Our demolition customers keep sending people into tunnels, stairwells and half-stripped buildings with hand breakers, and they want those people out of the dust and falling concrete. I'd like us to build a small remote-controlled demolition robot: it drives in on tracks, plants itself, and works a hydraulic breaker on an arm while the operator stands up to 150 m away with a radio transmitter. About 60 a year.

It has to get through a 950 mm wide opening and weigh no more than 660 kg with its breaker. It should drive at 1.5 km/h or better and climb a 25 degree site ramp. Once planted, the breaker's point must reach 3 m from the swing centre, straight ahead and 50 degrees to either side, and the arm must carry a 100 kg tool at full stretch. I want at least 140 J a blow and 700 blows a minute. Customers will fit other tools too, so the breaker must come off on site. It should push its own rubble aside. If a hose bursts, the cable is cut or the radio drops out, the arm stays where it is, and nothing starts again by itself.

Indoors there can be no exhaust, so it runs from 400 V three-phase through the usual five-pole CEE 32 A plug, with a 7.5 kW motor. Dust has to be laid with at least 10 L/min of water from a site hose at 6 bar. Expect wet grit, knocks and rough handling. We're a plate and hydraulics shop: we cut, weld and machine. There will be no dies or moulds for a run this size, and the big power and control units are bought in.

# The design

## What the brief really asks

The hard combination is a 3 m reach with 100 kg on the end of a light machine under 950 mm wide. I estimate 133 kg for the arm. With the tool that makes 233 kg, centred about 1.75 m ahead of the swing axis at full stretch.

The other cases are a breaker that kicks, a chisel that catches sideways while the arm swings, a 25° ramp, and a burst hose with the arm up.

## Standing still and staying narrow

| Choice | Taken | Alternative | Why it loses |
|---|---|---|---|
| Footing | Four folding legs and the blade | Tracks alone, 950 mm wide | At full stretch and 50° to the side, 233 kg × 0.87 m = 203 kg·m tips it and 560 kg × 0.475 m = 266 holds it. A factor of 1.3 leaves little for kick or slope |
| Swing | Only the arm's post turns | The whole cabinet turns | At 50° its rear corner would stand 1.04 m from the centreline, beyond the planted feet at 0.90 m |
| Arm | Three sections, the first leaning back | Two sections from the post | Travelling, the second section's foot lies 0.32 m behind the swing axis. From the post, about 147 kg would sit 0.3 m further forward |
| Sections | Closed boxes | Two side plates only | See below |

The feet stand 0.79 m from the centreline and lift the tracks 114 mm. The blade's edge is the front prop, 0.73 m ahead of the swing axis. Straight ahead, 233 kg × 1.02 m = 238 kg·m tips the machine, and the 560 kg body holds it with 560 × 1.20 = 672. That is a factor of 2.8. At 60° of swing it falls to about 2.3.

The blade is 820 mm wide, so it clears a path for 740 mm of track. The legs fold up inside that width.

## Force at every axis

An 18 cc pump at 1,450 rpm gives 26 L/min. At the 16 MPa relief it needs 18 × 16 / 2π = 46 N·m, or about 51 with a tenth lost, and the motor is rated for 49. It is slightly overloaded there, so full relief pressure is for short spells only.

The breaker needs oil anyway, and cylinders take knocks that would strip small gears, so the arm is hydraulic. Cylinder levers are taken where they are shortest under load.

| Axis | Needed, kN·m | Available, kN·m |
|---|---|---|
| First section, 76.2 mm bore, pulling | 4.1 at full reach | 54.8 kN × 124 mm = 6.8 |
| Second section, 63.5 mm bore | 3.0 | 50.7 kN × 236 mm = 12.0 |
| Third section, 63.5 mm bore | 1.3 | 50.7 kN × 85 mm = 4.3 |
| Tool tilt, 50.8 mm bore, full curl | 0.51 | 22.6 kN × 33 mm = 0.75 |
| Swing, on a 10° cross slope | 0.70 | 1.5 |
| Each leg, lifting a third of the weight | 1.5 | 32.4 kN × 80 mm = 2.6 |
| Front leg, holding up to two thirds with the arm out to its side | 2.9 | Lock valve at 25 MPa: 50.7 kN × 80 mm = 4.1 |
| Blade, lifting a third of the weight | 1.4 | 32.4 kN × 131 mm = 4.2 |
| Each track, 25° ramp at 760 kg | 0.20 | 0.59 |

The swing is a bought 60:1 worm drive on a ball ring. The worm locks itself, so it needs no brake.

## A chisel that catches sideways

The swing stalls at 2.1 kN·m. If the chisel hangs as far below a level section as it stands out from the swing axis, that section is twisted by the same amount. The second section encloses about 130 × 92 mm, so its 4.76 mm walls bear 2.1e6 / (2 × 11,950 × 4.76) = 18 MPa away from the holes. Its two side plates twisting on their own would see over 600 MPa, and S355 yields at 355.

All three sections are therefore boxes with folded bulkheads. The window rims remain the weak places.

## Frame and tracks

Two 4.76 mm walls run the length of the frame. The 76.2 mm cross tubes pass through closed holes with a 20 mm strap below, so the walls stay whole when one leg finds no ground.

Each rubber track has a 275 cc motor with a spring-applied brake. A recoil spring with 7.2 kN of preload lets the idler give 12 mm when a stone gets in.

## The breaker

Oil lifts a 3.6 kg piston against nitrogen, then a spool valve lets oil and gas drive it down. At 9.5 m/s the blow is ½ × 3.6 × 9.5² = 162 J, and I expect about 800 a minute at 10.5 MPa.

Four tie rods clamp the heads and cylinder. Two pins hold the breaker to the adapter, and quick couplers part its hoses. A spare oil circuit serves other tools.

## Materials and processes at 60 a year

| Pieces | Material | Process and what it asks |
|---|---|---|
| Frame, legs, blade, post, arm | S355 plate, 3 to 16 mm | Laser, some folded, welded. Main pivots are bored or reamed in line afterwards |
| Pivot hubs and bosses | S355 | Turned, with stock left in the bores |
| Cutting edge, sprockets | 450 HB wear steel | Laser. The edge's bevel is ground |
| Arm pins and bushes | 42CrMo4, phosphor bronze | Turned. Pins hardened and ground |
| Cylinders | S355 barrels and caps, C45 rods, ductile iron glands and pistons | Turned. Rods ground and chromed |
| Rollers, axles, drive hubs | C45 | Turned |
| Breaker bodies and chisel | 42CrMo4 | Sawn, turned, milled, drilled |
| Breaker piston, spool, chisel bushes | 16MnCr5 | Turned, case-hardened, ground |
| Cabinet | DC01 sheet | Laser, folded, powder-coated |
| Water nozzle | Stainless 304 | Turned and milled |

Bought in: motor, pump, valve banks, slew drive, travel motors, tracks, cooler, filter, switchgear and radio.

## Hoses, wires and stopping safely

Twelve oil hoses and one water hose rise through the slew ring's 110 mm bore. With ±60° of swing they can simply twist, which saves a twelve-way rotary union.

Load valves sit on the four arm cylinders and are piped to them in steel, so a burst hose leaves the oil shut in. Blade and legs have lock valves. A stop or lost radio centres the spools and sets the track brakes. The pump's contactor holds itself in, so after a power cut it stays off until someone starts it.

Nine tilt sensors lock out tipping moves. Until legs and blade are down, the wrist must stay within 1,100 mm of the swing axis, or 850 mm with a 100 kg tool.

## Building and servicing

1. Weld the frame. Fit idlers, rollers, motors and tracks, then the blade.
2. Bolt down the deck with pump set, tank and valves.
3. Fit slew drive and post, and hang the arm from the base outward.
4. Pin on breaker and legs, and lower the cabinet over the power unit.
5. Run hoses and wires, fill, bleed and test.

With the rear legs down, the pump set slides out through the hatch behind the rear panel. The suction strainer lifts out with the oil left in.

## Check against the brief

| Target | Verdict |
|---|---|
| 950 mm opening | Met: 820 mm |
| 660 kg with breaker | Missed: the weight estimate is about 760 kg. A 3 m arm instead of 3.4 m saves far less than 100 kg, even with a lighter tool, so I ask the buyer: is 760 kg acceptable? If not, the 560 kg below the arm must shed most of the excess |
| 1.5 km/h | Met on paper: 43 rpm × 0.79 m × 60 = 2.0 km/h |
| 25° ramp | Enough pull, but only with the arm uphill; to be tested |
| 3 m reach, 50° each side | Met: 3.4 m and just under 60° |
| 100 kg at full stretch | Met on cylinder force; stability to be tested |
| 140 J, 700 blows a minute | 162 J and 800 worked out; to be tested |
| Tool change on site | Met: two pins and couplers |
| Push rubble aside | Met: 820 mm blade |
| Arm holds, no self-restart | Met by valves and circuit; to be proved on the first machine |
| 400 V, 7.5 kW, CEE 32 A | Met |
| 10 L/min of water at 6 bar | Two tips give 12 L/min with 6 bar at the tips; hose and valve losses cut that, so to be tested |
| 150 m by radio | Receiver rated for 200 m; to be tested in tunnels |
| 60 a year, no dies or moulds | Met |
| Wet grit, knocks | The arm's three main pivots and the wheels are sealed, the other pivots are only greased, the control box is IP65 and a guard covers the tilt cylinder's rod; whether that is enough is to be tested |

These weak spots remain, and the first three still need a change:

- The machine is nose-heavy and has no ballast. Folded, it should tip at about 17° nose down, or 13° with a 100 kg tool. Past 3° the controller must therefore hold the tracks to a creep of 0.5 km/h, from which a dead stop can lift the machine's weight by 1 mm at most. Up to 3° it must hold them to 1.5 km/h with that tool: a dead stop then lifts the weight by 9 mm at most, and going over takes about 10 mm. At 10°, or 7° with that tool, going over would still take more than 3 mm. There the cabinet's tilt sensor must bring the tracks gently to a stop, whether it drives down a ramp or backs up one, and then let them only go back the way they came. At a ramp's brow it acts too late, and the nose isn't safe there yet: how low the blade must ride to catch it has to be worked out and tested.
- That fold stands over 2.1 m high, so low lintels need a lower pose at creep speed. The controller must hold the track valves to that speed whenever the arm leaves the fold, and open them only with the blade's edge 30 mm or less above the floor. With a 100 kg tool at the 850 mm limit, the machine's weight lies only 20 mm behind the front idlers, too little for a tilt stop to save it. The edge is then 0.90 m ahead of them and catches the nose after 2°; to be tested.
- Stalling the swing with the chisel deep in a pit could yield the first section's window rims. It must not knock things over below floor level. Port reliefs on the swing motor must cap its torque at what the rims bear, still to be worked out, and leave more than the 0.70 kN·m that a cross slope takes; if they can't do both, the rims must be strengthened.
- Nothing prevents blank blows; an oil cushion only softens them. How many the breaker stands has to be tested before release.

The blade's ride height at a brow, the lock that stops the tracks while the blade is too high, the swing reliefs, the nose-down stop and the speed limits are still missing from the model below. I won't release it until all five are settled and tested, the breaker has passed its blank-blow test, and the buyer has accepted 760 kg or the machine is down to 660.

design.py (build123d, millimetres) builds the pieces and their assembly, and ends with product, the parts list, where each made piece names the folder of its shop programs. Its other words: bodies: what moves as one, the first standing still; joins: how the copies of a body hold; joints: a tree, each at 0 in the pose drawn; stops: copies that meet at the end of a range; loops: pins that close a linkage; couples: gears, screws, belts and cables; springs: their two ends; cables: drawn only; order: each copy with the way it comes from, and how far; show: about six seconds of the product at work; digs: goes into the ground; yearly: how many are made in a year; spec: the ratings, loads, sizes and flows of such a product; drives: what moves each axis; tools: tool points with their payload. Part 1 of 7:

FILE: design.py
"""Remote-controlled demolition robot: tracks, blade, four outriggers, a swinging three-section arm and a hydraulic breaker."""
import math
from collections import defaultdict, namedtuple

from build123d import *


# ---------------------------------------------------------------- sizes
# The arm points to -y and swings about x = y = 0. A link's own points are (forward or along, up); its Z runs across.
T1, T2, T3, T5, T6, T8, T10, T13, T16, T19 = 1.52, 1.9, 3.04, 4.76, 6.35, 7.94, 9.53, 12.7, 15.88, 19.05  # stock plate
EDGE_BREAK = 0.3  # on the long cut edges of sheet and plate that a hand meets
BEND_R = {T1: 2, T2: 2.5, T3: 4, T5: 6, T6: 10}
PITCH = {3: 0.5, 4: 0.7, 5: 0.8, 6: 1, 8: 1.25, 10: 1.5, 12: 1.75, 14: 1.5, 16: 2, 18: 1.5, 20: 2.5, 22: 1.5, 27: 2}
SUNK_HEAD = {10: (22.4, 6)}  # ISO 10642: head and key
CLEAR = {3: 3.4, 4: 4.5, 5: 5.5, 6: 6.6, 8: 9, 10: 11, 12: 13.5, 16: 17.5, 22: 22.5}
RUN, TIGHT, SLIP, END_PLAY = 0.06, 0.07, 0.3, 0.5  # running fit, press fit, boss in its cut hole, side play of a pivot
# The bronze bushes close in when pressed and are then reamed in place; they are drawn and turned at that size

# Pivots
BIG, SMALL = 30, 25  # pin diameters
BUSH_D, BUSH_L = {BIG: 36, SMALL: 30}, {BIG: 30, SMALL: 25}
BOSS_D, EYE_W = {BIG: 50.8, SMALL: 44.45}, {BIG: 60, SMALL: 40}
WIDE_EYES = {"Lift eye": 140, "Jib eye": 100}  # in a wide fork the eye reaches out to the side plates, so that the pin is hardly bent
EYE_FLAT = {BIG: 23, SMALL: 20}
MAIN_HUB_D, HUB_HALF, DUST_SEAL = 57.15, 51, (40, 4)
FLAG_R, FLAG_TAIL, PIN_PROUD, FLAG_SCREW = 21, 34, 3, {BIG: (6, 12), SMALL: (5, 10)}
NIPPLE, NIPPLE_PITCH, NIPPLE_THREAD, GREASE_REACH = 10, 1, 9, 80
CLEVIS_HALF, EAR_R, EAR_REACH, EAR_FOOT = 30.03, 27, 48, 70

# Tracks: 180 x 72 x 38, eleven teeth. They reach forward to just behind the outriggers
TRACK_W, TRACK_PITCH, TRACK_LINKS, TEETH = 180, 72, 38, 11
TRACK_X, AXLE_Z, IDLER_Y, WHEEL_R, CARCASS = 280, 152, 114, 116, 20
WHEEL_BASE = (TRACK_LINKS - TEETH) * TRACK_PITCH / 2
SPROCKET_Y, MID_Y = IDLER_Y + WHEEL_BASE, IDLER_Y + WHEEL_BASE / 2
HORN_IN, HORN_W, HORN_H = 12, 14, 20
SPOKES, SPOKE_W, SPOKE_ROOT, SPOKE_FILLET = 6, 15, 44, 6  # of the idler; its rim is as deep as a spoke is wide
ROLLER_D, ROLLER_W, ROLLER_PITCH = 90, 90, 243
ROLLER_Z, ROLLER_YS = AXLE_Z - WHEEL_R + ROLLER_D / 2, [MID_Y + k * ROLLER_PITCH for k in (-1, 0, 1)]
BEARING, SHAFT_SEAL, SPACER_L = (20, 47, 14), (25, 47, 5), 5.75  # 6204 2RS behind a shaft seal, with grease packed between them
BEARING_SEAT, AXLE_SEAT = BEARING[1] - 0.02, BEARING[0] + 0.01  # N7 and k5
BEAM_HALF, BEAM_Z, BEAM_Y, BEAM_WEB_Y = 55, (62, 238), (IDLER_Y - 75, 930), IDLER_Y + 125
BEAM_IN, BEAM_WINDOWS = BEAM_HALF - T5, [(395, 535), (590, 672)]
YOKE_HALF, YOKE_BACK, YOKE_H, RAIL_SPAN, RAIL_H = BEAM_IN - END_PLAY, 140, 44, (-35, 170), 12  # along the track from the idler's axis
YOKE_IN = YOKE_HALF - T13
ROLLER_HALF, IDLER_HALF = (fork - SPACER_L + SHAFT_SEAL[2] for fork in (BEAM_IN, YOKE_IN))
# The recoil spring has 341 N/mm. Its 7.2 kN of preload bear twice the pull at which a track slips. At the motor's rated torque it gives 7 mm, and at its stop it has 11.3 kN:
# that frees 24 mm of track, 8 mm round teeth that are 18 high
SPRING_L, SPRING_D, SPRING_WIRE, SPRING_COILS, SPRING_FREE, RECOIL = 180, 75, 15, 7, 201, 12
BULKHEAD_Y, TENSION_ROD, STOP_TUBE, ADJUSTER, ADJUSTER_Y = 560, 250, (25.4, 3.175), (45, 28, 84), 356  # the adjuster's barrel, plunger and length, and its nipple
ADJUSTER_END = BULKHEAD_Y - SPRING_L - T6
ADJUSTER_OUT = ADJUSTER_END - ADJUSTER[2] - IDLER_Y - YOKE_BACK - T6
SAE_A_SPIGOT, SAE_A_BOLTS = 82.55, 106.4  # SAE A two-bolt flange of motors and pump
DRIVE_SHAFT, DRIVE_KEY, SPROCKET_BOLT_R, SPROCKET_SEAT = 32, 10, 38, 50
MOTOR_FACE_X, DRIVE_HUB_X, MOTOR_EYE, MOTOR_TAIL, MOTOR_RIB = TRACK_X - BEAM_HALF - T10, 236, 72, 42, 36
DRIVE_HUB_FACE, DRIVE_HUB_L = TRACK_X - T19 / 2 - DRIVE_HUB_X, 54

# Frame
FRAME_TOP, FRAME_BOTTOM, WALL_X = 397, 140, 85
CROSS_Y, CROSS_HALF, UPPER_RIB, LOWER_RIB = -110, 48, (292, FRAME_TOP), (158, 222)
CROSS_YS = (CROSS_Y, 1346)
TUBE_YS, TUBE_SIZE, TUBE_CORNER = (300, 735), 76.2, 6
WALL_STRAP, BEARER_SLIT = 20, 5  # the walls run on under the cross tubes, and are only slit for the bearers' legs
BEARER_YS, BEARER_SIZE, BEARER_WALL, BEARER_L, DECK_BOLT_X = (250, 688, 995), 50.8, 3.175, 720, 250
MOTOR_LAP = SPROCKET_Y - TUBE_YS[1] - TUBE_SIZE / 2  # the motor's plate reaches forward to the cross tube

# Outriggers: (outward, up)
LEG_PIVOT, LEG_RAM_BASE, LEG_RAM_TIP = (227, 226), (172, 355), (204, 746)
LEG_IN, LEG_EDGE, LEG_KNEE, LEG_SHOULDER = HUB_HALF + END_PLAY, 272, (122, 540), (175, 880)
LEG_HALF, LEG_NOTCH = LEG_IN + T5, [(140, 440, 30), (200, 385, 30)]  # the notch clears the flag of the cylinder's pin
PAD_AT, PAD_TILT, PAD_SOLE, PAD_TOE, PAD_W = (284, 884), 64, 148, 40, 130

BLADE_PIVOT, BLADE_RAM_BASE = (CROSS_HALF + EAR_REACH - CROSS_Y, 190), (CROSS_HALF + EAR_REACH - CROSS_Y, 350)
BLADE_RAISED, BLADE_W, BLADE_ARM_X, BLADE_RAM_TIP, EDGE_W, EDGE_BEVEL = 38, 820, 125, (432, -28), 50, 45
BLADE_FACE, BLADE_LIP, BLADE_TOP, BLADE_BOX, BLADE_BACK = 550, (570, -178), (570, 12), (-128, -42), 474
ARM_LIP, ARM_SLOT, LASHING_SLOT = 8, ((190, -35, 13), (385, -70, 21)), ((500, -4), (497, -28), 12)  # the push arms' lip round the box, and their slot

# Slew drive and post
SEAT, DOWEL = 2.5, (12, 24)  # both of the drive's seats are recesses, milled flat after welding: they centre it, and a dowel clocks it
SLEW_Z, SLEW_H, SLEW_R, RING_R, RING_H = FRAME_TOP + T16 - SEAT, 68, 130, 95, 82
SLEW_BOLT_R, RING_BOLT_R, WORM_Y, WORM_Z, WORM_D, WORM_HALF, SLEW_RATIO = 112, 75, 140, 38, 50, 100, 60
SLEW_DOWEL, RING_DOWEL, SLEW_WAY, SWING = (0, SLEW_BOLT_R), (RING_BOLT_R, 0), 110, 60  # the limit switch ends the swing just short of its stops
PAD_CLAMPS = [(x, y) for x in (-68, 68) for y in (-130, 130)]  # they hold the pad down while it is milled
PAD_WAY = 160  # the pad's bore lies between the frame's walls
POST_Z = SLEW_Z + RING_H - SEAT
POST_FLOOR, POST_BACK, TAIL_HALF, TAIL_END = POST_Z + T16, -108, EYE_W[BIG] / 2 + END_PLAY + T10, 160
POST_WEB_H, POST_TOE, POST_VENT = 88, 62, (-94, POST_FLOOR + 24)  # the cheek's toe reaches forward over the ring
BRACE_TOP, BRACE_FOOT = (POST_BACK, POST_FLOOR + POST_WEB_H - 8), (-60, POST_FLOOR)
POST_FLANK, STOP_FROM_NOSE, STOP_W = [(70, -170), (111, -60)], 20, 46  # the flank of the post's base meets the stop
LIFT_RAM_BASE = (-200, 700)

# First section (boom), about its foot pin
BOOM_AT, BOOM_HALF, BOOM_HUB_HALF = (-22, 655), 88, 91
BOOM_HEAD, LIFT_RAM_TIP, JIB_RAM_BASE, BOOM_FACE = (-171, 639), (-185, 516), (127, 32), 17
BOOM_IN, POST_HALF = BOOM_HALF - T8, BOOM_HUB_HALF + END_PLAY + T13
BOOM_SLOT = (62, 272, 28, 150)  # across, height, width, length
BOOM_TOE, BOSS_RIB_IN = (58, 25), 38  # the front plate's folds about the foot pin

# Second section (jib)
JIB_L, JIB_ANGLE, JIB_HALF, JIB_HUB_HALF, JIB_TOP, JIB_BOTTOM = 1135, 23.6, 68, 70, 42, -55
JIB_RAM_TIP, STICK_RAM_BASE = (277, -117), (551, -117)
JIB_IN, NOSE_HALF = JIB_HALF - T6, JIB_HALF + T6
JIB_HOLES, JIB_HOLE_D = [335 + 156 * k for k in range(5)], 60
JIB_BOX, BOX_DRAIN = (60, JIB_L - 95), (12, 30)  # the bulkheads at the box's ends; a bulkhead's drain hole: diameter and height
CLAMP_US, CLAMP_V, CLAMP_SCREWS, HOSE_D, HOSE_PITCH, HOSE_X = (215, 590), -8, 90, 16, 18, JIB_HALF + 11
COUPLER_U, COUPLER_VS, COUPLER_X = 850, (-26, 8), JIB_HALF + 20
MONITOR_V, MONITOR_FOOT, MONITOR_BEND, PIPE_D, PIPE_WALL = 240, 365, 115, 63.5, 3.175
MONITOR_D, MONITOR_SPAN, NOZZLE_D, NOZZLE_L, SADDLE_US = 76.2, (650, 850), 86, 40, (660, 825)
MONITOR_BOSS, MONITOR_BOSS_AT = (22.225, 18), (795, 45)  # along the jib, and degrees from the barrel's top
NOZZLE_MOUTH, NOZZLE_FLOOR, ORIFICE, SPRAY_AT, TIP_HOLE = 70, 4, 2, 14, 23  # two spray tips stand beside the vane, and their holes break into the port behind
NOZZLE_SPIGOT, NOZZLE_GROOVE, NOZZLE_NECK, NOZZLE_PORT = 20, (59, -14, -6), (44, 36), (27, 16)  # the neck's diameter and reach, the port's thread and depth
HOSE_EYE, WEEP_HOLE, HOSE_TAIL_L = (25, 36), (6, 10), 40  # in the pipe's foot: diameter and height

# Third section (stick) and tool linkage
STICK_L, STICK_ANGLE, STICK_HALF = 678, -73, 48
STICK_RAM_TIP, TILT_RAM_BASE, ROCKER_PIVOT, ROCKER_TIP = (203, -65), (40, 128), (557, 0), (576, 139)
STICK_IN, STICK_BACK = STICK_HALF - T6, [(40, 78), (215, 54), (630, 36)]
STICK_BELLY = [(52, -20), (620, -44)]  # from bulkhead to bulkhead; its welds pass inside the cylinder's eye and the screw of that pin's flag
TILT_FOOT, TILT_SADDLE, TILT_THROAT = 120, (140, 40), (66, 98)  # of the tilt cylinder's ears: along the back, degrees round the hub, and under the barrel
FORK_IN = HUB_HALF + END_PLAY
ROCKER_HALF, ADAPTER_HALF, GUARD_HALF = FORK_IN + T13, FORK_IN + T8, FORK_IN + T13 + END_PLAY + T3
GUARD_L, GUARD_TOP, GUARD_SKIRT, LINK_BAR_X, LINK_DEPTH, BOLT_AF, BOLT_END = 352, 44, 28, 35, 38, 34.925, 26
BOLT_HEAD, BOLT_RELIEF, KNUCKLE_HALF, LINK_BUSH_AT = 11, 1.5, GUARD_HALF + END_PLAY / 2, HUB_HALF - BUSH_L[SMALL] / 2
ROCKER_EYES, NUT_STOP = [(ROCKER_PIVOT, 28, -90), (ROCKER_TIP, 25, 0)], (10, 20)  # centre, radius, and the way to a set screw

# Adapter and breaker: (forward, up) from the chisel's point
TOOL_TILT, TOOL_PIVOT, TOOL_LINK, TOOL_PINS = 2.2, (-72, 1103.6), (60, 1083), [(37, 931), (-96, 954)]
BODY, HEAD_Z, BLOCK_Z, CAP_Z, BODY_TOP = 88.9, 243, 500, 730, 825
CHEEK_IN, CHEEK_HALF, COLLAR_D, COLLAR_L, BRIDGE_Z = BODY / 2 + T16, BODY / 2 + T16 + T10, 44.45, 16, 884
CLAMP_BOLTS, TOP_BOLT = [(f, z) for f in (-30, 30) for z in (395, 432)], (-54, 750)
CHISEL_D, CHISEL_POINT, TOOL_BUSH_D, RETAINER = 40, 100, 52, (-21, 330, 16)
IMPACT_Z, CHISEL_TRAVEL, CHISEL_FLAT, CHISEL_GREASE_Z, FRONT_BUSH_L, TIE, TIE_L = 390, 20, 13, 311, 62, 32, 365
UPPER_BUSH_L, CLAMP_TAP, SPIGOT, BLOCK_DOWEL, SKIM = 40, 18, (60, 24), (6, 16), 0.4  # the valve's joint faces are ground that much under the stock
SPIGOT_Z, FLANK, GALLERY, DOWEL_AT = BLOCK_Z - SPIGOT[1], BODY / 2 - SKIM, (16, 35), (16, -35)
LOCK_AT, LOCK_GROOVE, COLLAR_GROOVE, PLUG_ZS = 30, (12, 9), (19, 7), (513, 666)  # grooves for the screws that hold the pins: diameter, width

# Striking mechanism, with the piston at the moment of the blow
# Feed oil always bears on the lower land (405 mm2) and lifts the piston against the nitrogen. After 50 mm that land bares the pilot groove, the spool goes down and lets
# the feed into the upper room (528 mm2), and gas and oil drive the piston down. Over its last 9 mm its waist drains the pilot groove, and the feed returns the spool.
# In between, the spool holds itself whatever leaks: while it is up, a hole under its collar ties the pilot room to the drain; while it is down, a hole in its stem ties it to the feed.
# The gas room has 258 cm3, so that 23 bar of nitrogen rise to 33, or to 38 at 60 C. With 26 L/min at 50 C and 1 MPa in the return that makes about 800 blows a minute of 165 J,
# at 10.5 MPa with peaks of 13; the 3.6 kg piston strikes at 9.5 m/s.
# In a blank blow the lower land dips into the cushion under the feed groove, and squeezes its oil out through a gap of 0.1: that stops it in 8 to 14 mm, at 90 MPa or less.
# What leaks along stem and tail runs from a groove ahead of their cup seals through the gallery to the drain, so that these bear only the return's pressure.
NOSE_D, NOSE_TOP, STEM_D, LAND_D, TAIL_D, LANDS, PISTON_TOP = 34, IMPACT_Z + 27, 40, 46, 38, (545, 591, 625, 636), 758
BLOW, CUSHION, CUSHION_GAP, CUSHION_R, GLAND_Z, RETAINER_RIM, RETAINER_SPIGOT = 51, 16, 0.1, 0.8, 690, (62, 6), 13
CUSHION_D, CUSHION_Z = LAND_D - RUN + 2 * CUSHION_GAP, LANDS[0] - CUSHION
GAS_MOUTH, GAS_DEPTH, GAS_ROOM, GAS_VALVE_Z = 54, 86, (70, 744, 814), 790  # the room is undercut behind its mouth: diameter, from, to
SEAL_W, STEM_SEALS, STEM_DRAIN = 5, {"Cup seal": 487, "Step seal": 497}, (48, PLUG_ZS[0] - 4, PLUG_ZS[0] + 4)
TAIL_SEALS, TAIL_DRAIN, RETAINER_RINGS = {"Step seal": 10, "Cup seal": 35, "Gas seal": 44}, (41, 19, 23), (3, 27)  # from the retainer's foot
GROOVES, UPPER_ROOM = [(54, LANDS[0], 559), (52, 595, 600), (52, 606, 611)], (52, 650)  # feed, pilot and drain: diameter, from, to
Way = namedtuple("Way", "across z d slope depth ring")  # from the valve's face into the cylinder
VALVE_WAYS = [Way(0, 552, 13, 0, 19, 15), Way(0, 597.5, 4.5, 0, 19.5, 19), Way(0, 622.5, 4, -35, 23.5, 11),  # feed, pilot, drain
              Way(9, 577, 4, 57, 38, 11), Way(0, 655, 13, 0, 19, 15)]  # the room under the spool's collar to the drain, upper room
SPOT_FACE = (5.5, 5)  # diameter and depth: a slanted way starts on a flat that is square to it, inside its O-ring
VALVE_Z, VALVE_SIZE, VALVE_LINES, VALVE_RING = 530, (63.5, 50.8, 170), (548, 633), 28  # the lines: oil in and out
GUIDE_D, GUIDE_L, SPOOL_DS, SPOOL_PLAY, SPOOL_TRAVEL = 28, 14, (22, 25, 20), 0.04, 15  # foot, collar and stem of the spool
SPOOL_ZS = (570, 591, 597, 600, 620, 655, 670)  # foot, collar, shoulder, waist, top
SWITCH_GROOVE, RETURN_D = (26, 648, 662), 11  # the spool's top opens this groove of the upper room 7 mm all round, to the return or to the feed
DRAIN_HOLD, FEED_HOLD = (2, 589.5), (1.5, 605.5)  # the holding holes in block and spool: diameter, height; the block's begins inside the pilot way's O-ring
VALVE_SCREWS, VALVE_CAP_SCREWS = [(x, z) for x in (-21, 21) for z in (565, 672)], [(x, y) for x in (-24, 24) for y in (-17, 17)]
THRUST_BUSH_L, GUIDE_TOP, VALVE_TOP, VALVE_HALF = SPIGOT_Z - IMPACT_Z, SPOOL_ZS[1] - SPOOL_TRAVEL, VALVE_Z + VALVE_SIZE[2], VALVE_SIZE[1] / 2
VALVE_FACE, VALVE_CAP_T, GALLERY_D, LEAK_D = VALVE_HALF - SKIM, T10 - SKIM, 10, 4
LEAK_ZS = (PLUG_ZS[0], sum(GROOVES[2][1:]) / 2, GLAND_Z + sum(TAIL_DRAIN[1:]) / 2)

# Cylinders: honed tube, bore, rod, pin, gland thread, piston thread, reach of the base's neck, piston length, O-rings of gland and piston
Size = namedtuple("Size", "name tube bore rod pin gland piston neck piston_l gland_ring piston_ring")
LARGE = Size("large", 88.9, 76.2, 38, BIG, 80, 24, 36, 30, 71.5, 21.5)
MEDIUM = Size("medium", 73.025, 63.5, 34, BIG, 67, 24, 28, 30, 59, 21.5)
LIGHT = Size("light", 60.325, 50.8, 28, SMALL, 54, 20, 30, 26, 46, 17.5)
Ram = namedtuple("Ram", "name size stroke shut")
LIFT_RAM, JIB_RAM, STICK_RAM = Ram("Lift", LARGE, 234, 435), Ram("Jib", MEDIUM, 330, 490), Ram("Stick", MEDIUM, 315, 470)
TILT_RAM, BLADE_RAM, LEG_RAM = Ram("Tilt", LIGHT, 244, 401), Ram("Blade", LIGHT, 137, 367), Ram("Leg", LIGHT, 240, 392)
CAP_L, CAP_SPIGOT, GLAND_L, GLAND_RIM, GLAND_THREAD_L, FINE = 22, 3, 44, 6, 16, 1.5
PISTON_PEG = (6, 6)  # two holes for the pin spanner: diameter, depth
ROOT_FACE, RING_GROOVE, BACK_UP = 1, (-25.2, -19.6), 1.4  # of the barrel's weld; the gland's groove holds an O-ring and a back-up ring
PORT, PORT_H, PORT_FROM_END, VALVE_PAD_SCREWS, LOAD_VALVE = 14, 14, 33, 50, (34, 24, 120)
LOCK_VALVE, LOCK_PORTS, ELBOW_MOUTH = (60, 24, 70), 38, Vector(28, 0, 8.5)
STICK_VALVE_AT, STICK_ELBOW_LEAN = 220, 35  # from the base pin, and degrees toward it: both hoses get a long free bow
RELIEF, SHOCK = 16, 19  # MPa: main relief and port reliefs

# Cabinet: (y, z)
CAB_X, BAY_X, CAB_FRONT, CAB_REAR, CAB_TOP, BAY_Y, SKIRT_TOP = 370, 158, 38, 1050, 1157, 380, 460
DECK_Z = FRAME_TOP + T3
CAB_IN = CAB_X - T1
POD_HALF, POD_X = (CAB_IN - BAY_X - T1) / 2, (CAB_IN + BAY_X + T1) / 2
CAB_FOOT, NICHE, BROW = DECK_Z + BEND_R[T3], (134, 940, 1056.7), [(205, 1143), (250, CAB_TOP)]
DOOR_Y, DOOR_Z, DOOR_GAP, DOOR_DEPTH, POST_DEPTH, FOAM = (257, 967), (505, 1055), 2, 15, 17, 3
DOOR_MID = (sum(DOOR_Y) / 2, sum(DOOR_Z) / 2)
DOOR_W, DOOR_H = (DOOR_Y[1] - DOOR_Y[0]) / 2 - 1.5 * DOOR_GAP, DOOR_Z[1] - DOOR_Z[0] - 2 * DOOR_GAP
HINGE_DZ, HINGE_STUD, HINGE_OUT, LATCH_FROM_HINGE = 230, 16, 6, 313
CAM_REACH, CAM_HALF, CAM_LEAD, CAM_RAMP = 26, 10, 1.8, 20
SKIRT_SCREW_Z, TRAY_PLAY, FOOT_YS, FOOT_SIZE, FOOT_SCREW = 422, 2.5, (320, 975), (36, 30), 23  # the cabinet has that play in its tray, and stands on four feet
WELL_X, WELL_YS, WELL_TOP = 251, (232, 300), 922  # the well in each pod's side
MOTOR_HATCH, REAR_HATCH, HATCH_LAP = (72, 204, 630), (347, 468, 808), 20  # before the swing motor (y from, to, top) and behind the pump set (half width, sill, top)
RECESS_AT, RECESS_SIZE, STOP_AT = (150, 790), (130, 170, 35), (160, 925)
RECESS_HOLES = {"Isolator": (-5, 42), "Key switch": (-5, -28), "Pilot lamp": (32, -58)}
LAMP_Y, BEACON_AT, CLINCH = 72, (200, 425), {4: (5.4, 7.9, 2), 6: (8.7, 11, 4)}  # clinch nuts: hole, body, height
INLET_AT, CAB_EARTH, ANTENNA_AT, COOLER_AT = (0, 868), (-330, 860), (290, 930), (0, 1028)  # rear wall (x, z); the plug lies between the folded legs, over the cable's arm
INLET_SCREWS, COOLER_SCREWS, VENT_ZS = (60, 60), (280, 220), range(520, 641, 20)
HOSE_SLOT = (750, 290, 70)  # height, length and width of the way through the bay's wall
TRIM_R, TRIM_LINING, GROMMET_HOLE, GROMMET_Y, LUG_T = 12, 2, 10, NICHE[0] - 24, 1

# Power unit and electrics
MOTOR_AT, MOTOR_H, MOTOR_L, MOUNT_H = (98, 865), 132, 423, 25
FOOT_HOLES = (-89, -267)  # IEC 132M, B35: feet 216 x 178
MOTOR_FEET = [(x, y) for x in FOOT_HOLES for y in (-108, 108)]
IEC_FLANGE, IEC_BOLTS, IEC_SPIGOT, IEC_SHAFT, BELL_L, PUMP_SHAFT, PUMP_KEY = 300, 265, 230, 38, 135, 19, 6
TANK_AT, TANK_SIZE, TANK_BOSS, TANK_NECK = (-190, 540), (280, 280, 345), 27, 35
TANK_FEET, TANK_WINDOW = [(x, y) for x in (-158, 158) for y in (-120, 120)], (200, 240, 25)
TANK_TOP = {"Return filter": (-70, 70), "Filler breather": (-70, -70), "Level switch": (-5, -5), "Suction strainer": (90, 20)}
DIP_TUBE, STRAINER_L, TANK_GLASS, TANK_DRAIN, BAFFLE = 205, 130, (-80, 270), (55, 0), (20, 215, 280)  # the baffle's place, length and height
HATCH_AT, HATCH_D, HATCH_BORE, HATCH_SCREW_R, GASKET = (-20, 180), 160, 110, 68, 2
BANK_AT, SECTIONS, SECTION_W, SHELF_H, SHELF_SIZE = (185, 540), 7, 34, 190, (320, 252)
BANK_SCREWS, SHELF_FEET = [(x, y) for x in (-155, 155) for y in (-25, 25)], [(x, y) for x in (-130, 130) for y in (-140, 140)]
SECTION_XS, BANK_END = [(k - SECTIONS / 2) * SECTION_W for k in range(SECTIONS + 1)], (SECTIONS + 1) * SECTION_W / 2 + 10
BANK_PORT, BANK_PLUG, SENSOR_Z = (22, 84), (88, 72), 45  # (y, z)
DECK_HOLE, BAY_HOLE, EARTH_AT, WATER_AT = (1, 540, 28, 220), (0, 338, 150, 48), (-345, 900), (-260, 868)
BOX_AT, BOX_SIZE, BOX_SCREWS, PLATE_SCREWS, PLATE_Z, PLATE_EARTH = (670, 955), (400, 340, 130), (240, 280), (330, 280), 12, (-100, -8)
HANGER_X, TILT_SENSOR, FRAME_SENSOR, BOOM_SENSOR, STICK_SENSOR = 20, (30, 38, 20), (420, 950), (-45, 440), (330, -5)
JIB_SENSOR, LEG_SENSOR, BLADE_SENSOR = 960, (215, 560), (128, -24)
HUB_AT, HUB_SIZE, HUB_SCREWS, HUB_PORTS = (288, 263), (100, 56, 22), [(-30, 0), (30, 0)], [14 * k - 21 for k in range(4)]  # the sensors' junction, inside the frame's right wall
SENSOR_SCREWS = [(0, side * VALVE_PAD_SCREWS / 2) for side in (1, -1)]
CABLE_EYE, REAR_EYE = (1560, 540), (CROSS_YS[1], FRAME_TOP + 42)
MODULES = {"Earth-leakage breaker": (-129, 72, 90, 70), "Contactor": (-66, 45, 110, 90), "Phase relay": (-28, 23, 100, 80), "Safety relay": (-1, 23, 100, 90),
           "Power supply": (43, 56, 110, 100), "Fuse block": (90, 30, 90, 60), "Radio receiver": (137, 56, 100, 40)}  # place, w, h, depth
MODULE_Y, BOARD_SIZE, BOARD_AT, BOARD_HOLES, STANDOFF = 72, (160, 100, 1.6), [(-85, -68), (85, -68)], (150, 90), 8
BOARD_PLUGS = {"supply": (-71, 30), "bus": (26, 40), "pressure": (44, 40), "switches": (60, 40), "A coils": (-35, -36), "B coils": (25, -36), "lamp": (52, -36), "signal": (64, -36)}

# Which way each pin's flag points, in its link
FLAG_TO = dict(boom=-100, lift_base=-75, lift_tip=-20, jib_base=127, jib=-85, jib_tip=110, stick_base=110, stick=180,
               stick_tip=60, tilt_base=-150, leg=90, leg_tip=-90, leg_base=180, ear=180, blade_tip=-60)


# ---------------------------------------------------------------- sketching and features
Eye = namedtuple("Eye", "x y r")
MIN_Z = (Align.CENTER, Align.CENTER, Align.MIN)
X, Y, Z = Vector(1, 0, 0), Vector(0, 1, 0), Vector(0, 0, 1)
SIDES = (1, -1)


def eye(centre, r):
    return Eye(*centre, r)


def polar(r, angle, centre=(0, 0)):
    return centre[0] + r * math.cos(math.radians(angle)), centre[1] + r * math.sin(math.radians(angle))


def carried(point, angle, origin=(0, 0)):
    """A link's own point, when the link stands at that angle with its origin there."""
    return polar(math.hypot(*point), angle + heading((0, 0), point), origin)


def heading(a, b):
    return math.degrees(math.atan2(b[1] - a[1], b[0] - a[0]))


def corners(size):
    return [(i * size[0] / 2, j * size[1] / 2) for i in SIDES for j in SIDES]


def ring_of(r, count, first=0):
    return [polar(r, first + 360 * k / count) for k in range(count)]


def contour(*knots):
    """A face inside an anticlockwise outline: corners (x, y), rounded corners (x, y, r), and eyes that it wraps round."""
    spans, edges = [], []
    for a, b in zip(knots, knots[1:] + knots[:1]):
        ra, rb = (k.r if isinstance(k, Eye) else 0 for k in (a, b))
        normal = heading(a, b) - math.degrees(math.acos((ra - rb) / math.dist(a[:2], b[:2])))
        spans.append([Vector(polar(ra, normal, a)), Vector(polar(rb, normal, b))])
    ways = [(b - a).normalized() for a, b in spans]
    for i, knot in enumerate(knots):
        if len(knot) == 3 and not isinstance(knot, Eye):
            back = knot[2] * math.tan(math.radians(ways[i - 1].get_angle(ways[i])) / 2)
            spans[i - 1][1] -= ways[i - 1] * back
            spans[i][0] += ways[i] * back
    for i, span in enumerate(spans):
        if (spans[i - 1][1] - span[0]).length > 1e-6:
            edges.append(Edge.make_tangent_arc(spans[i - 1][1], ways[i - 1], span[0]))
        edges.append(Edge.make_line(*span))
    face = Face(Wire(edges))
    return face if face.normal_at().Z > 0 else -face


def oblong(x0, x1, y0, y1, r=0):
    return contour(*[(x, y, r) if r else (x, y) for x, y in ((x0, y0), (x1, y0), (x1, y1), (x0, y1))])


def panel(w, h, r=0, at=(0, 0)):
    return oblong(at[0] - w / 2, at[0] + w / 2, at[1] - h / 2, at[1] + h / 2, r)


def slot(a, b, width):
    return contour(eye(a, width / 2), eye(b, width / 2))


def strip(t, *path):
    """The edge view of a folded sheet: one face follows the path, and the metal lies to its left."""
    ways = [heading(a, b) for a, b in zip(path, path[1:])]
    near, far = [path[0]], [polar(t, ways[0] + 90, path[0])]
    for point, a, b in zip(path[1:], ways, ways[1:]):
        turn = (b - a + 180) % 360 - 180
        near.append((*point, BEND_R[t] + t * (turn > 0)))
        far.append((*polar(t / math.cos(math.radians(turn / 2)), a + turn / 2 + 90, point), BEND_R[t] + t * (turn < 0)))
    return contour(*near, path[-1], polar(t, ways[-1] + 90, path[-1]), *far[::-1])


def section(*points):
    """The half section of a round piece from (diameter, z) or (diameter, z, chamfer)."""
    spots, out = [Vector(p[0] / 2, 0, p[1]) for p in points], []
    for i, (point, spot) in enumerate(zip(points, spots)):
        neighbours = (spots[i - 1], spots[(i + 1) % len(spots)])
        out += [spot + (n - spot).normalized() * point[2] for n in neighbours] if len(point) == 3 else [spot]
    return Face(Wire.make_polygon(out))


def facing(origin, axis=Z, x_dir=None):
    """The place whose Z is axis."""
    axis = Vector(axis).normalized()
    return Plane(Vector(origin), x_dir=x_dir or (Y if abs(axis.X) > 0.9 else X - axis * axis.X), z_dir=axis).location


def holes(d, *points, axis=Z):
    """Holes right through."""
    with Locations(*[facing(p, axis) for p in points]):
        Cylinder(d / 2, 3000, mode=Mode.SUBTRACT)


def windows(*faces):
    for face in faces:
        extrude(face, amount=1500, both=True, mode=Mode.SUBTRACT)


def rod(d, start, way, length, mode=Mode.ADD):
    with Locations(facing(start, way)):
        Cylinder(d / 2, length, align=MIN_Z, mode=mode)


def bore(d, start, way, depth):
    rod(d, start, way, depth, Mode.SUBTRACT)


def drilled(d, start, way, depth):
    """A blind hole with the drill's point."""
    bore(d, start, way, depth)
    with Locations(facing(Vector(start) + Vector(way) * depth, way)):
        Cone(d / 2, 0, 0.3 * d, align=MIN_Z, mode=Mode.SUBTRACT)


def tapped(m, start, way, depth):
    bore(m, start, way, depth)
    drilled(round(m - PITCH[m], 1), start, way, depth + 3 * PITCH[m])


def nipple_hole(start, way, depth):
    bore(NIPPLE, start, way, NIPPLE_THREAD)
    drilled(NIPPLE - NIPPLE_PITCH, start, way, depth)


def block(x0, x1, y0, y1, z0, z1, r=0, mode=Mode.ADD):
    extrude(Plane.XY.offset(z0) * oblong(x0, x1, y0, y1, r), amount=z1 - z0, dir=Z, mode=mode)


def hexagon(af, start, way, length, mode=Mode.ADD):
    extrude(facing(start, way) * contour(*ring_of(af / math.sqrt(3), 6)), amount=length, dir=way, mode=mode)


def pan(t, w, h, depth):
    """A sheet with its four edges folded up; the corners are left open."""
    corner = t + BEND_R[t]
    for plane, span, run in ((Plane.XZ, w, h), (Plane.YZ, h, w)):
        extrude(plane * strip(t, (-span / 2, depth), (-span / 2, 0), (span / 2, 0), (span / 2, depth)), amount=run / 2 - corner - 0.5, both=True)


def break_edges(t, size):
    """Chamfers outline and windows of a sheet of thickness t on both faces; a size of 0 leaves it as the laser cuts it."""
    if size:
        rims = [rim for rim in faces() if any(abs(side.length - t) < 1e-3 for side in rim.edges())]
        chamfer([side for rim in rims for side in rim.edges() if abs(side.length - t) > 1e-3 and not side.is_closed], size)


def flag_screw(centre, name):
    return polar(FLAG_TAIL, FLAG_TO[name], centre)


JIB_AT = carried(BOOM_HEAD, 0, BOOM_AT)
STICK_AT = carried((JIB_L, 0), JIB_ANGLE, JIB_AT)
WRIST_AT = carried((STICK_L, 0), STICK_ANGLE, STICK_AT)
TOOL_AT = carried(TOOL_PIVOT, TOOL_TILT + 180, WRIST_AT)
KNUCKLE_AT, LINK_END_AT = carried(ROCKER_TIP, STICK_ANGLE, STICK_AT), carried(TOOL_LINK, TOOL_TILT, TOOL_AT)
LINK_L = math.dist(KNUCKLE_AT, LINK_END_AT)


# ---------------------------------------------------------------- pins, bushes and bosses
def grease_depth(middle):
    return min(round(middle), GREASE_REACH)


def grease_way(d, end, inward, middle):
    """From a nipple in the pin's end along its axis, and out as near its middle as a drill reaches."""
    nipple_hole((0, 0, end), Z * inward, grease_depth(middle) + 4)
    bore(4, (0, d / 2, end + inward * grease_depth(middle)), -Y, d / 2)


def flag_pin(d, half):
    """Pin for a fork of that half width. Its flag lies on z = 0; grease goes in at that end."""
    top = T5 + PIN_PROUD
    with BuildPart() as p:
        revolve(section((0, -2 * half), (d - RUN, -2 * half, 1.5), (d - RUN, top, 0.5), (0, top)), Axis.Z)
        grease_way(d, top, -1, top + half)
    return p.part


def flag(d):
    with BuildPart() as p:
        extrude(contour(eye((0, 0), FLAG_R), eye((FLAG_TAIL, 0), 9)), amount=T5)
        holes(d + 0.2, (0, 0))
        holes(CLEAR[FLAG_SCREW[d][0]], (FLAG_TAIL, 0))
    return p.part


def hex_pin(half):
    """Hexagon-headed pivot bolt; its nut seats on the shoulder, so that the fork isn't pinched."""
    grip = 2 * half
    with BuildPart() as p:
        revolve(section((0, -grip - BOLT_END), (20, -grip - BOLT_END, 1.5), (20, -grip - 4), (16.4, -grip - 4), (16.4, -grip), (SMALL - RUN, -grip, 0.5),
                        (SMALL - RUN, -BOLT_RELIEF), (SMALL - 1, -BOLT_RELIEF), (SMALL - 1, 0), (0, 0)), Axis.Z)
        hexagon(BOLT_AF, (0, 0, 0), Z, BOLT_HEAD)
    return p.part


def sleeve(inside, outside, length, edge=0.5):
    with BuildPart() as p:
        revolve(section((inside, 0, edge), (outside, 0, edge), (outside, length, edge), (inside, length, edge)), Axis.Z)
    return p.part


def boss(d, inner, outer):
    """Welded through a side plate, from inner to outer across the link; bored in line afterwards."""
    return sleeve(d, BOSS_D[d], outer - inner)


def main_hub(half):
    """Tube of an arm pivot, with a seat for a bush and a dust seal at each end."""
    seal_d, seal_w = DUST_SEAL
    seat, floor = half - seal_w, half - seal_w - BUSH_L[BIG]
    end = [(MAIN_HUB_D, half, 1), (seal_d, half, 0.5), (seal_d, seat), (BUSH_D[BIG], seat, 0.5), (BUSH_D[BIG], floor), (BIG + 2, floor)]
    with BuildPart() as p:
        revolve(section(*end, *[(k[0], -k[1], *k[2:]) for k in end[::-1]]), Axis.Z)
    return p.part


def make_hub():
    floor = HUB_HALF - BUSH_L[SMALL]
    end = [(BOSS_D[SMALL], HUB_HALF, 0.5), (BUSH_D[SMALL], HUB_HALF, 0.5), (BUSH_D[SMALL], floor), (SMALL + 2, floor)]
    with BuildPart() as p:
        revolve(section(*end, *[(k[0], -k[1], *k[2:]) for k in end[::-1]]), Axis.Z)
        bore(NIPPLE, (0, BOSS_D[SMALL] / 2, 0), -Y, BOSS_D[SMALL] / 2)
    return p.part


FORKS = {"Foot pin": (BIG, POST_HALF), "Boom pin": (BIG, BOOM_HALF), "Jib pin": (BIG, JIB_HALF), "Nose pin": (BIG, NOSE_HALF),
         "Stick pin": (BIG, STICK_HALF), "Tail pin": (BIG, TAIL_HALF), "Leg pin": (SMALL, LEG_HALF), "Cross pin": (SMALL, CROSS_HALF),
         "Clevis pin": (SMALL, CLEVIS_HALF)}
BESIDE_EYE = {d: w / 2 + END_PLAY for d, w in EYE_W.items()}


def make_foot_pin():
    return flag_pin(*FORKS["Foot pin"])


def make_boom_pin():
    return flag_pin(*FORKS["Boom pin"])


def make_jib_pin():
    return flag_pin(*FORKS["Jib pin"])


def make_nose_pin():
    return flag_pin(*FORKS["Nose pin"])


def make_stick_pin():
    return flag_pin(*FORKS["Stick pin"])


def make_tail_pin():
    return flag_pin(*FORKS["Tail pin"])


def make_leg_pin():
    return flag_pin(*FORKS["Leg pin"])


def make_cross_pin():
    return flag_pin(*FORKS["Cross pin"])


def make_clevis_pin():
    return flag_pin(*FORKS["Clevis pin"])


def make_big_flag():
    return flag(BIG)


def make_small_flag():
    return flag(SMALL)


def make_adapter_bolt():
    return hex_pin(ADAPTER_HALF)


def make_rocker_bolt():
    return hex_pin(ROCKER_HALF)


def make_knuckle_bolt():
    """Greased from both ends, into the rod's eye and each bush of the link."""
    with BuildPart() as p:
        add(hex_pin(KNUCKLE_HALF))
        grease_way(SMALL, -2 * KNUCKLE_HALF - BOLT_END, 1, KNUCKLE_HALF + BOLT_END)
        grease_way(SMALL, BOLT_HEAD, -1, BOLT_HEAD + KNUCKLE_HALF - LINK_BUSH_AT)
        bore(4, (0, SMALL / 2, -KNUCKLE_HALF - LINK_BUSH_AT), -Y, SMALL / 2)
    return p.part


def make_big_bush():
    return sleeve(BIG, BUSH_D[BIG] + TIGHT, BUSH_L[BIG])


def make_small_bush():
    return sleeve(SMALL, BUSH_D[SMALL] + TIGHT, BUSH_L[SMALL])


def make_big_eye_bush():
    return sleeve(BIG, BUSH_D[BIG] + TIGHT, EYE_W[BIG])


def make_small_eye_bush():
    return sleeve(SMALL, BUSH_D[SMALL] + TIGHT, EYE_W[SMALL])


def make_dust_seal():
    return sleeve(BIG - 1.3, DUST_SEAL[0] + 0.3, DUST_SEAL[1])


def make_boom_hub():
    return main_hub(BOOM_HUB_HALF)


def make_jib_hub():
    return main_hub(JIB_HUB_HALF)


def make_stick_hub():
    return main_hub(HUB_HALF)


def make_boom_boss():
    return boss(BIG, BESIDE_EYE[BIG], BOOM_HALF)


def make_short_boss():
    return boss(BIG, BESIDE_EYE[BIG], STICK_HALF)


def make_nose_boss():
    return boss(BIG, FORK_IN, NOSE_HALF)


def make_leg_boss():
    return boss(SMALL, BESIDE_EYE[SMALL], LEG_HALF)


def make_cross_boss():
    return boss(SMALL, BESIDE_EYE[SMALL], CROSS_HALF)


def make_link_boss():
    return sleeve(BUSH_D[SMALL], BOSS_D[SMALL], HUB_HALF - BESIDE_EYE[SMALL])


def make_push_arm_hub():
    return sleeve(BUSH_D[SMALL], BOSS_D[SMALL], EYE_W[SMALL])


# ---------------------------------------------------------------- hydraulic cylinders, along Z from the base pin
def floor_of(size):
    return size.neck + CAP_L + CAP_SPIGOT


def barrel_length(ram):
    return CAP_SPIGOT + ram.size.piston_l + ram.stroke + GLAND_L - GLAND_RIM


def rod_length(ram):
    return ram.shut - floor_of(ram.size) - EYE_FLAT[ram.size.pin]


def cylinder_eye(d, width, screw=0):
    """Cross tube with a flat on -X for the weld; the guard is screwed on opposite."""
    with BuildPart() as p:
        revolve(section((BUSH_D[d], -width / 2, 0.5), (BOSS_D[d], -width / 2, 1), (BOSS_D[d], width / 2, 1), (BUSH_D[d], width / 2, 0.5)), Axis.Z)
        block(-40, -EYE_FLAT[d], -30, 30, -width, width, mode=Mode.SUBTRACT)
        if screw:
            bore(screw, (BOSS_D[d] / 2, 0, 0), -X, BOSS_D[d] / 2)
    return p.part


def base_cap(size):
    """Welded into the barrel; the piston-side port enters from +X."""
    foot, top, spigot = EYE_FLAT[size.pin], floor_of(size), size.bore - 0.2
    with BuildPart() as p:
        revolve(section((0, foot), (size.rod, foot, size.neck - foot - 1), (size.rod, size.neck), (size.tube, size.neck, 1.5), (size.tube, top - CAP_SPIGOT, 1.5),
                        (spigot, top - CAP_SPIGOT), (spigot, top, 0.5), (0, top)), Axis.Z)
        drilled(10, (0, 0, top), -Z, 16)
        bore(PORT, (size.tube / 2, 0, size.neck + CAP_L / 2), -X, 13)
        drilled(PORT - FINE, (size.tube / 2, 0, size.neck + CAP_L / 2), -X, size.tube / 2 - 3)
    return p.part


def barrel(ram):
    """Bevelled for a weld through the whole wall, which the cap's spigot backs."""
    size, top = ram.size, barrel_length(ram)
    run_out, bevel = top - GLAND_THREAD_L, (size.tube - size.bore) / 2 - ROOT_FACE
    with BuildPart() as p:
        revolve(section((size.bore, 0), (size.tube, 0, bevel), (size.tube, top, 0.5), (size.gland, top), (size.gland, run_out + 3), (size.gland + 0.4, run_out + 3),
                        (size.gland + 0.4, run_out), (size.bore + 1.2, run_out), (size.bore, run_out - 2)), Axis.Z)
        bore(9, (size.tube / 2, 0, top - PORT_FROM_END), -X, size.tube / 2)
    return p.part


def gland(size):
    """Screws into the barrel down to z = 0; grooves for the O-ring outside, the rod seal and the wiper inside. The wiper's lip stands out of its open shoulder."""
    tip, land, way, thread, (low, high) = GLAND_RIM - GLAND_L, size.bore - 0.15, size.rod + 0.1, 1 - GLAND_THREAD_L, RING_GROOVE
    with BuildPart() as p:
        revolve(section((way, tip, 0.5), (size.bore - 9, tip, 0.5), (size.bore - 9, tip + 10), (land, tip + 10, 1), (land, low), (size.bore - 4.8, low),
                        (size.bore - 4.8, high), (land, high), (land, thread), (size.gland, thread, 1), (size.gland, -3), (size.gland - 2.4, -3), (size.gland - 2.4, 0),
                        (size.tube, 0), (size.tube, GLAND_RIM, 1), (size.rod + 3.5, GLAND_RIM, 0.5), (size.rod + 3.5, 3), (size.rod + 6, 3), (size.rod + 6, -1), (way, -1),
                        (way, -8), (size.rod + 7, -8), (size.rod + 7, -13), (way, -13)), Axis.Z)
        for side in SIDES:
            drilled(5, (side * (size.rod + size.gland + 6) / 4, 0, GLAND_RIM), -Z, 4)  # for the pin spanner
    return p.part


def peg_holes(size):
    return [(side * round((size.piston + size.bore) / 4), 0, 0) for side in SIDES]


def piston(size):
    """Screws onto the rod; its counterbore closes over the O-ring in the thread's relief."""
    land, middle, recess = size.bore - 0.2, size.piston_l / 2, size.piston + 0.7
    with BuildPart() as p:
        revolve(section((size.piston, 0), (land, 0, 1), (land, middle - 3), (size.bore - 8, middle - 3), (size.bore - 8, middle + 3), (land, middle + 3),
                        (land, size.piston_l, 1), (recess, size.piston_l, 0.4), (recess, size.piston_l - 3), (size.piston, size.piston_l - 3)), Axis.Z)
        for at in peg_holes(size):
            drilled(PISTON_PEG[0], at, Z, PISTON_PEG[1])
    return p.part


def piston_rod(ram):
    """Its end is bevelled for the eye's weld, as far as it stands out of the shut cylinder."""
    size, top = ram.size, rod_length(ram)
    shoulder, relief, bevel = size.piston_l, size.piston - 2.4, min(size.rod // 3, top + CAP_SPIGOT - barrel_length(ram) - GLAND_RIM)
    with BuildPart() as p:
        revolve(section((0, 1), (size.piston, 1, 1), (size.piston, shoulder - 3), (relief, shoulder - 3), (relief, shoulder), (size.rod, shoulder, 1),
                        (size.rod, top, bevel), (0, top)), Axis.Z)
    return p.part


def make_port_boss():
    with BuildPart() as p:
        revolve(section((5.5, -3), (8.8, -3), (8.8, 0), (20.637, 0), (20.637, PORT_H + 3, 0.5), (5.5, PORT_H + 3)), Axis.Z)
        bore(PORT, (0, 0, PORT_H + 3), -Z, 9)
        drilled(PORT - FINE, (0, 0, PORT_H + 3), -Z, 12)
    return p.part


def make_valve_pad():
    with BuildPart() as p:
        extrude(panel(16, VALVE_PAD_SCREWS + 24, 3), amount=T8)
        holes(6, (0, VALVE_PAD_SCREWS / 2), (0, -VALVE_PAD_SCREWS / 2))
    return p.part


def make_load_valve():
    w, h, length = LOAD_VALVE
    with BuildPart() as p:
        block(-w / 2, w / 2, -length / 2, length / 2, 0, h, 3)
        for side in SIDES:
            holes(CLEAR[6], (0, side * VALVE_PAD_SCREWS / 2))
            bore(11, (0, side * VALVE_PAD_SCREWS / 2, h), -Z, 6)
            bore(PORT, (0, side * (length / 2 - 12), h), -Z, 10)
    return p.part

def make_lock_valve():
    """The hoses enter its end on -Y."""
    w, h, length = LOCK_VALVE
    with BuildPart() as p:
        block(-w / 2, w / 2, -length / 2, length / 2, 0, h, 3)
        for side in SIDES:
            holes(CLEAR[6], (0, side * VALVE_PAD_SCREWS / 2))
            bore(11, (0, side * VALVE_PAD_SCREWS / 2, h), -Z, 6)
            bore(PORT, (side * LOCK_PORTS / 2, -length / 2, h / 2), Y, 10)
    return p.part


def make_elbow():
    """Screws in along -Z; the hose leaves along +X."""
    with BuildPart() as p:
        rod(PORT, (0, 0, 1), -Z, 8)
        block(-8, 8, -8, 8, 1, 16, 3)
        hexagon(15, (8, 0, 8.5), X, 8)
        rod(13, (16, 0, 8.5), X, 12)
        bore(6, (0, 0, -7), Z, 17)
        bore(6, (0, 0, 8.5), X, 28)
    return p.part


def make_big_eye():
    return cylinder_eye(BIG, EYE_W[BIG])


def make_small_eye():
    return cylinder_eye(SMALL, EYE_W[SMALL])


def make_knuckle_eye():
    return cylinder_eye(SMALL, EYE_W[SMALL], 5)


def make_lift_eye():
    return cylinder_eye(BIG, WIDE_EYES["Lift eye"])


def make_jib_eye():
    return cylinder_eye(BIG, WIDE_EYES["Jib eye"])


def make_large_cap():
    return base_cap(LARGE)


def make_medium_cap():
    return base_cap(MEDIUM)


def make_light_cap():
    return base_cap(LIGHT)


def make_large_gland():
    return gland(LARGE)


def make_medium_gland():
    return gland(MEDIUM)


def make_light_gland():
    return gland(LIGHT)


def make_large_piston():
    return piston(LARGE)


def make_medium_piston():
    return piston(MEDIUM)


def make_light_piston():
    return piston(LIGHT)


def make_lift_barrel():
    return barrel(LIFT_RAM)


def make_jib_barrel():
    return barrel(JIB_RAM)


def make_stick_barrel():
    return barrel(STICK_RAM)


def make_tilt_barrel():
    return barrel(TILT_RAM)


def make_blade_barrel():
    return barrel(BLADE_RAM)


def make_leg_barrel():
    return barrel(LEG_RAM)


def make_lift_rod():
    return piston_rod(LIFT_RAM)


def make_jib_rod():
    return piston_rod(JIB_RAM)


def make_stick_rod():
    return piston_rod(STICK_RAM)


def make_tilt_rod():
    return piston_rod(TILT_RAM)


def make_blade_rod():
    return piston_rod(BLADE_RAM)


def make_leg_rod():
    return piston_rod(LEG_RAM)


def make_piston_seal(bore_d):
    return sleeve(bore_d - 8, bore_d + 0.9, 5)


def make_rod_seal(rod_d):
    return sleeve(rod_d - 1, rod_d + 7, 4)


def make_wiper(rod_d):
    with BuildPart() as p:
        revolve(section((rod_d - 0.7, 0), (rod_d + 6, 0), (rod_d + 6, 3.4), (rod_d + 3, 3.4), (rod_d + 1, 6.6), (rod_d - 0.7, 6.6)), Axis.Z)
    return p.part


def make_back_up_ring(bore_d):
    return sleeve(bore_d - 4.8, bore_d, BACK_UP, 0.1)


# ---------------------------------------------------------------- frame
def make_frame_wall(edge_break=EDGE_BREAK):
    """Welded all round the cross tubes and to both faces of the bearers. It is whole above the travel motor, so that the machine can stand on three legs."""
    front, rear, way, belly = CROSS_YS[0] + CROSS_HALF, CROSS_YS[1] - CROSS_HALF, TUBE_SIZE + SLIP, FRAME_BOTTOM - WALL_STRAP
    straps = [knot for y in TUBE_YS for knot in ((y - 130, FRAME_BOTTOM, 100), (y - 50, belly, 60), (y + 50, belly, 60), (y + 130, FRAME_BOTTOM, 100))]
    with BuildPart() as p:
        extrude(contour((front, FRAME_BOTTOM + 20), (60, FRAME_BOTTOM), *straps[:-1], (SPROCKET_Y - 150, FRAME_BOTTOM, 100), (SPROCKET_Y - 60, 245, 100), (SPROCKET_Y + 60, 245, 30),
                        (SPROCKET_Y + 130, FRAME_BOTTOM + 20), (rear, FRAME_BOTTOM + 20), (rear, FRAME_TOP), (front, FRAME_TOP)), amount=T5)
        windows(*[panel(way, way, TUBE_CORNER, (y, FRAME_BOTTOM + TUBE_SIZE - way / 2)) for y in TUBE_YS])
        ledge, floor, width = FRAME_TOP - BEARER_WALL, FRAME_TOP - BEARER_SIZE, BEARER_SIZE + SLIP
        seat = contour((0, floor), (BEARER_SLIT, floor), (BEARER_SLIT, ledge, 3), (width, ledge), (width, 500), (0, 500))
        windows(*[Pos(y - SLIP / 2, 0) * seat for y in BEARER_YS])
        windows(slot((80, 265), (160, 265), 130), slot((435, 268), (600, 268), 170), slot((850, 275), (895, 275), 140), slot((1235, 240), (1235, 320), 60))
        holes(CLEAR[6], *shifted(HUB_SCREWS, HUB_AT))
        break_edges(T5, edge_break)
    return p.part


def make_cross_plate(edge_break=EDGE_BREAK):
    """Two of these make each end's cross member, which carries the outriggers."""
    half = [(150, FRAME_BOTTOM + 10, 30), eye(LEG_PIVOT, 34), eye(LEG_RAM_BASE, 31), (112, FRAME_TOP)]
    with BuildPart() as p:
        extrude(contour(*half, *[Eye(-k.x, k.y, k.r) if isinstance(k, Eye) else (-k[0], *k[1:]) for k in half[::-1]]), amount=T6)
        for side in SIDES:
            holes(BOSS_D[SMALL] + SLIP, *[(side * x, z) for x, z in (LEG_PIVOT, LEG_RAM_BASE)])
            holes(5, (side * flag_screw(LEG_RAM_BASE, "leg_base")[0], LEG_RAM_BASE[1]))
        windows(slot((-20, 240), (20, 240), 100))
        break_edges(T6, edge_break)
    return p.part


def cross_rib(span):
    """Stands between the front cross plates, behind an ear of the blade."""
    with BuildPart() as p:
        extrude(oblong(T6 - CROSS_HALF, CROSS_HALF - T6, *span), amount=T5)
    return p.part


def make_upper_rib():
    return cross_rib(UPPER_RIB)


def make_lower_rib():
    return cross_rib(LOWER_RIB)


def make_cross_cap():
    with BuildPart() as p:
        extrude(panel(210, 2 * CROSS_HALF + 4, 5), amount=T5)
    return p.part


def make_cable_arm(edge_break=EDGE_BREAK):
    """One eye takes a shackle, to lift, lash or tow the machine; the other takes the trailing cable's mesh grip, well behind the tracks."""
    front, rear, seat = CROSS_YS[1] - CROSS_HALF, CROSS_YS[1] + CROSS_HALF, FRAME_TOP + T5
    with BuildPart() as p:
        extrude(contour((front, seat), (rear + 3, seat), (rear + 3, FRAME_TOP - 3), (rear, FRAME_TOP - 3), (rear, FRAME_TOP - 60), (rear + 12, FRAME_TOP - 60), (rear + 55, seat + 10, 150),
                        eye(CABLE_EYE, 19), (rear + 30, seat + 55, 80), eye(REAR_EYE, 30)), amount=T10)
        holes(24, REAR_EYE)
        holes(16, CABLE_EYE)
        break_edges(T10, edge_break)
    return p.part


def make_cross_tube():
    with BuildPart() as p:
        extrude(panel(TUBE_SIZE, TUBE_SIZE, TUBE_CORNER), amount=TRACK_X - BEAM_HALF, both=True)
        windows(panel(TUBE_SIZE - 6.35, TUBE_SIZE - 6.35, 2.825))
    return p.part


def make_deck_bearer():
    with BuildPart() as p:
        extrude(contour((0, 0), (BEARER_SIZE, 0), (BEARER_SIZE, BEARER_WALL), (BEARER_WALL, BEARER_WALL), (BEARER_WALL, BEARER_SIZE), (0, BEARER_SIZE)),
                amount=BEARER_L / 2, both=True)
        holes(CLEAR[8], *[(28, 0, side * DECK_BOLT_X) for side in SIDES], axis=Y)
    return p.part
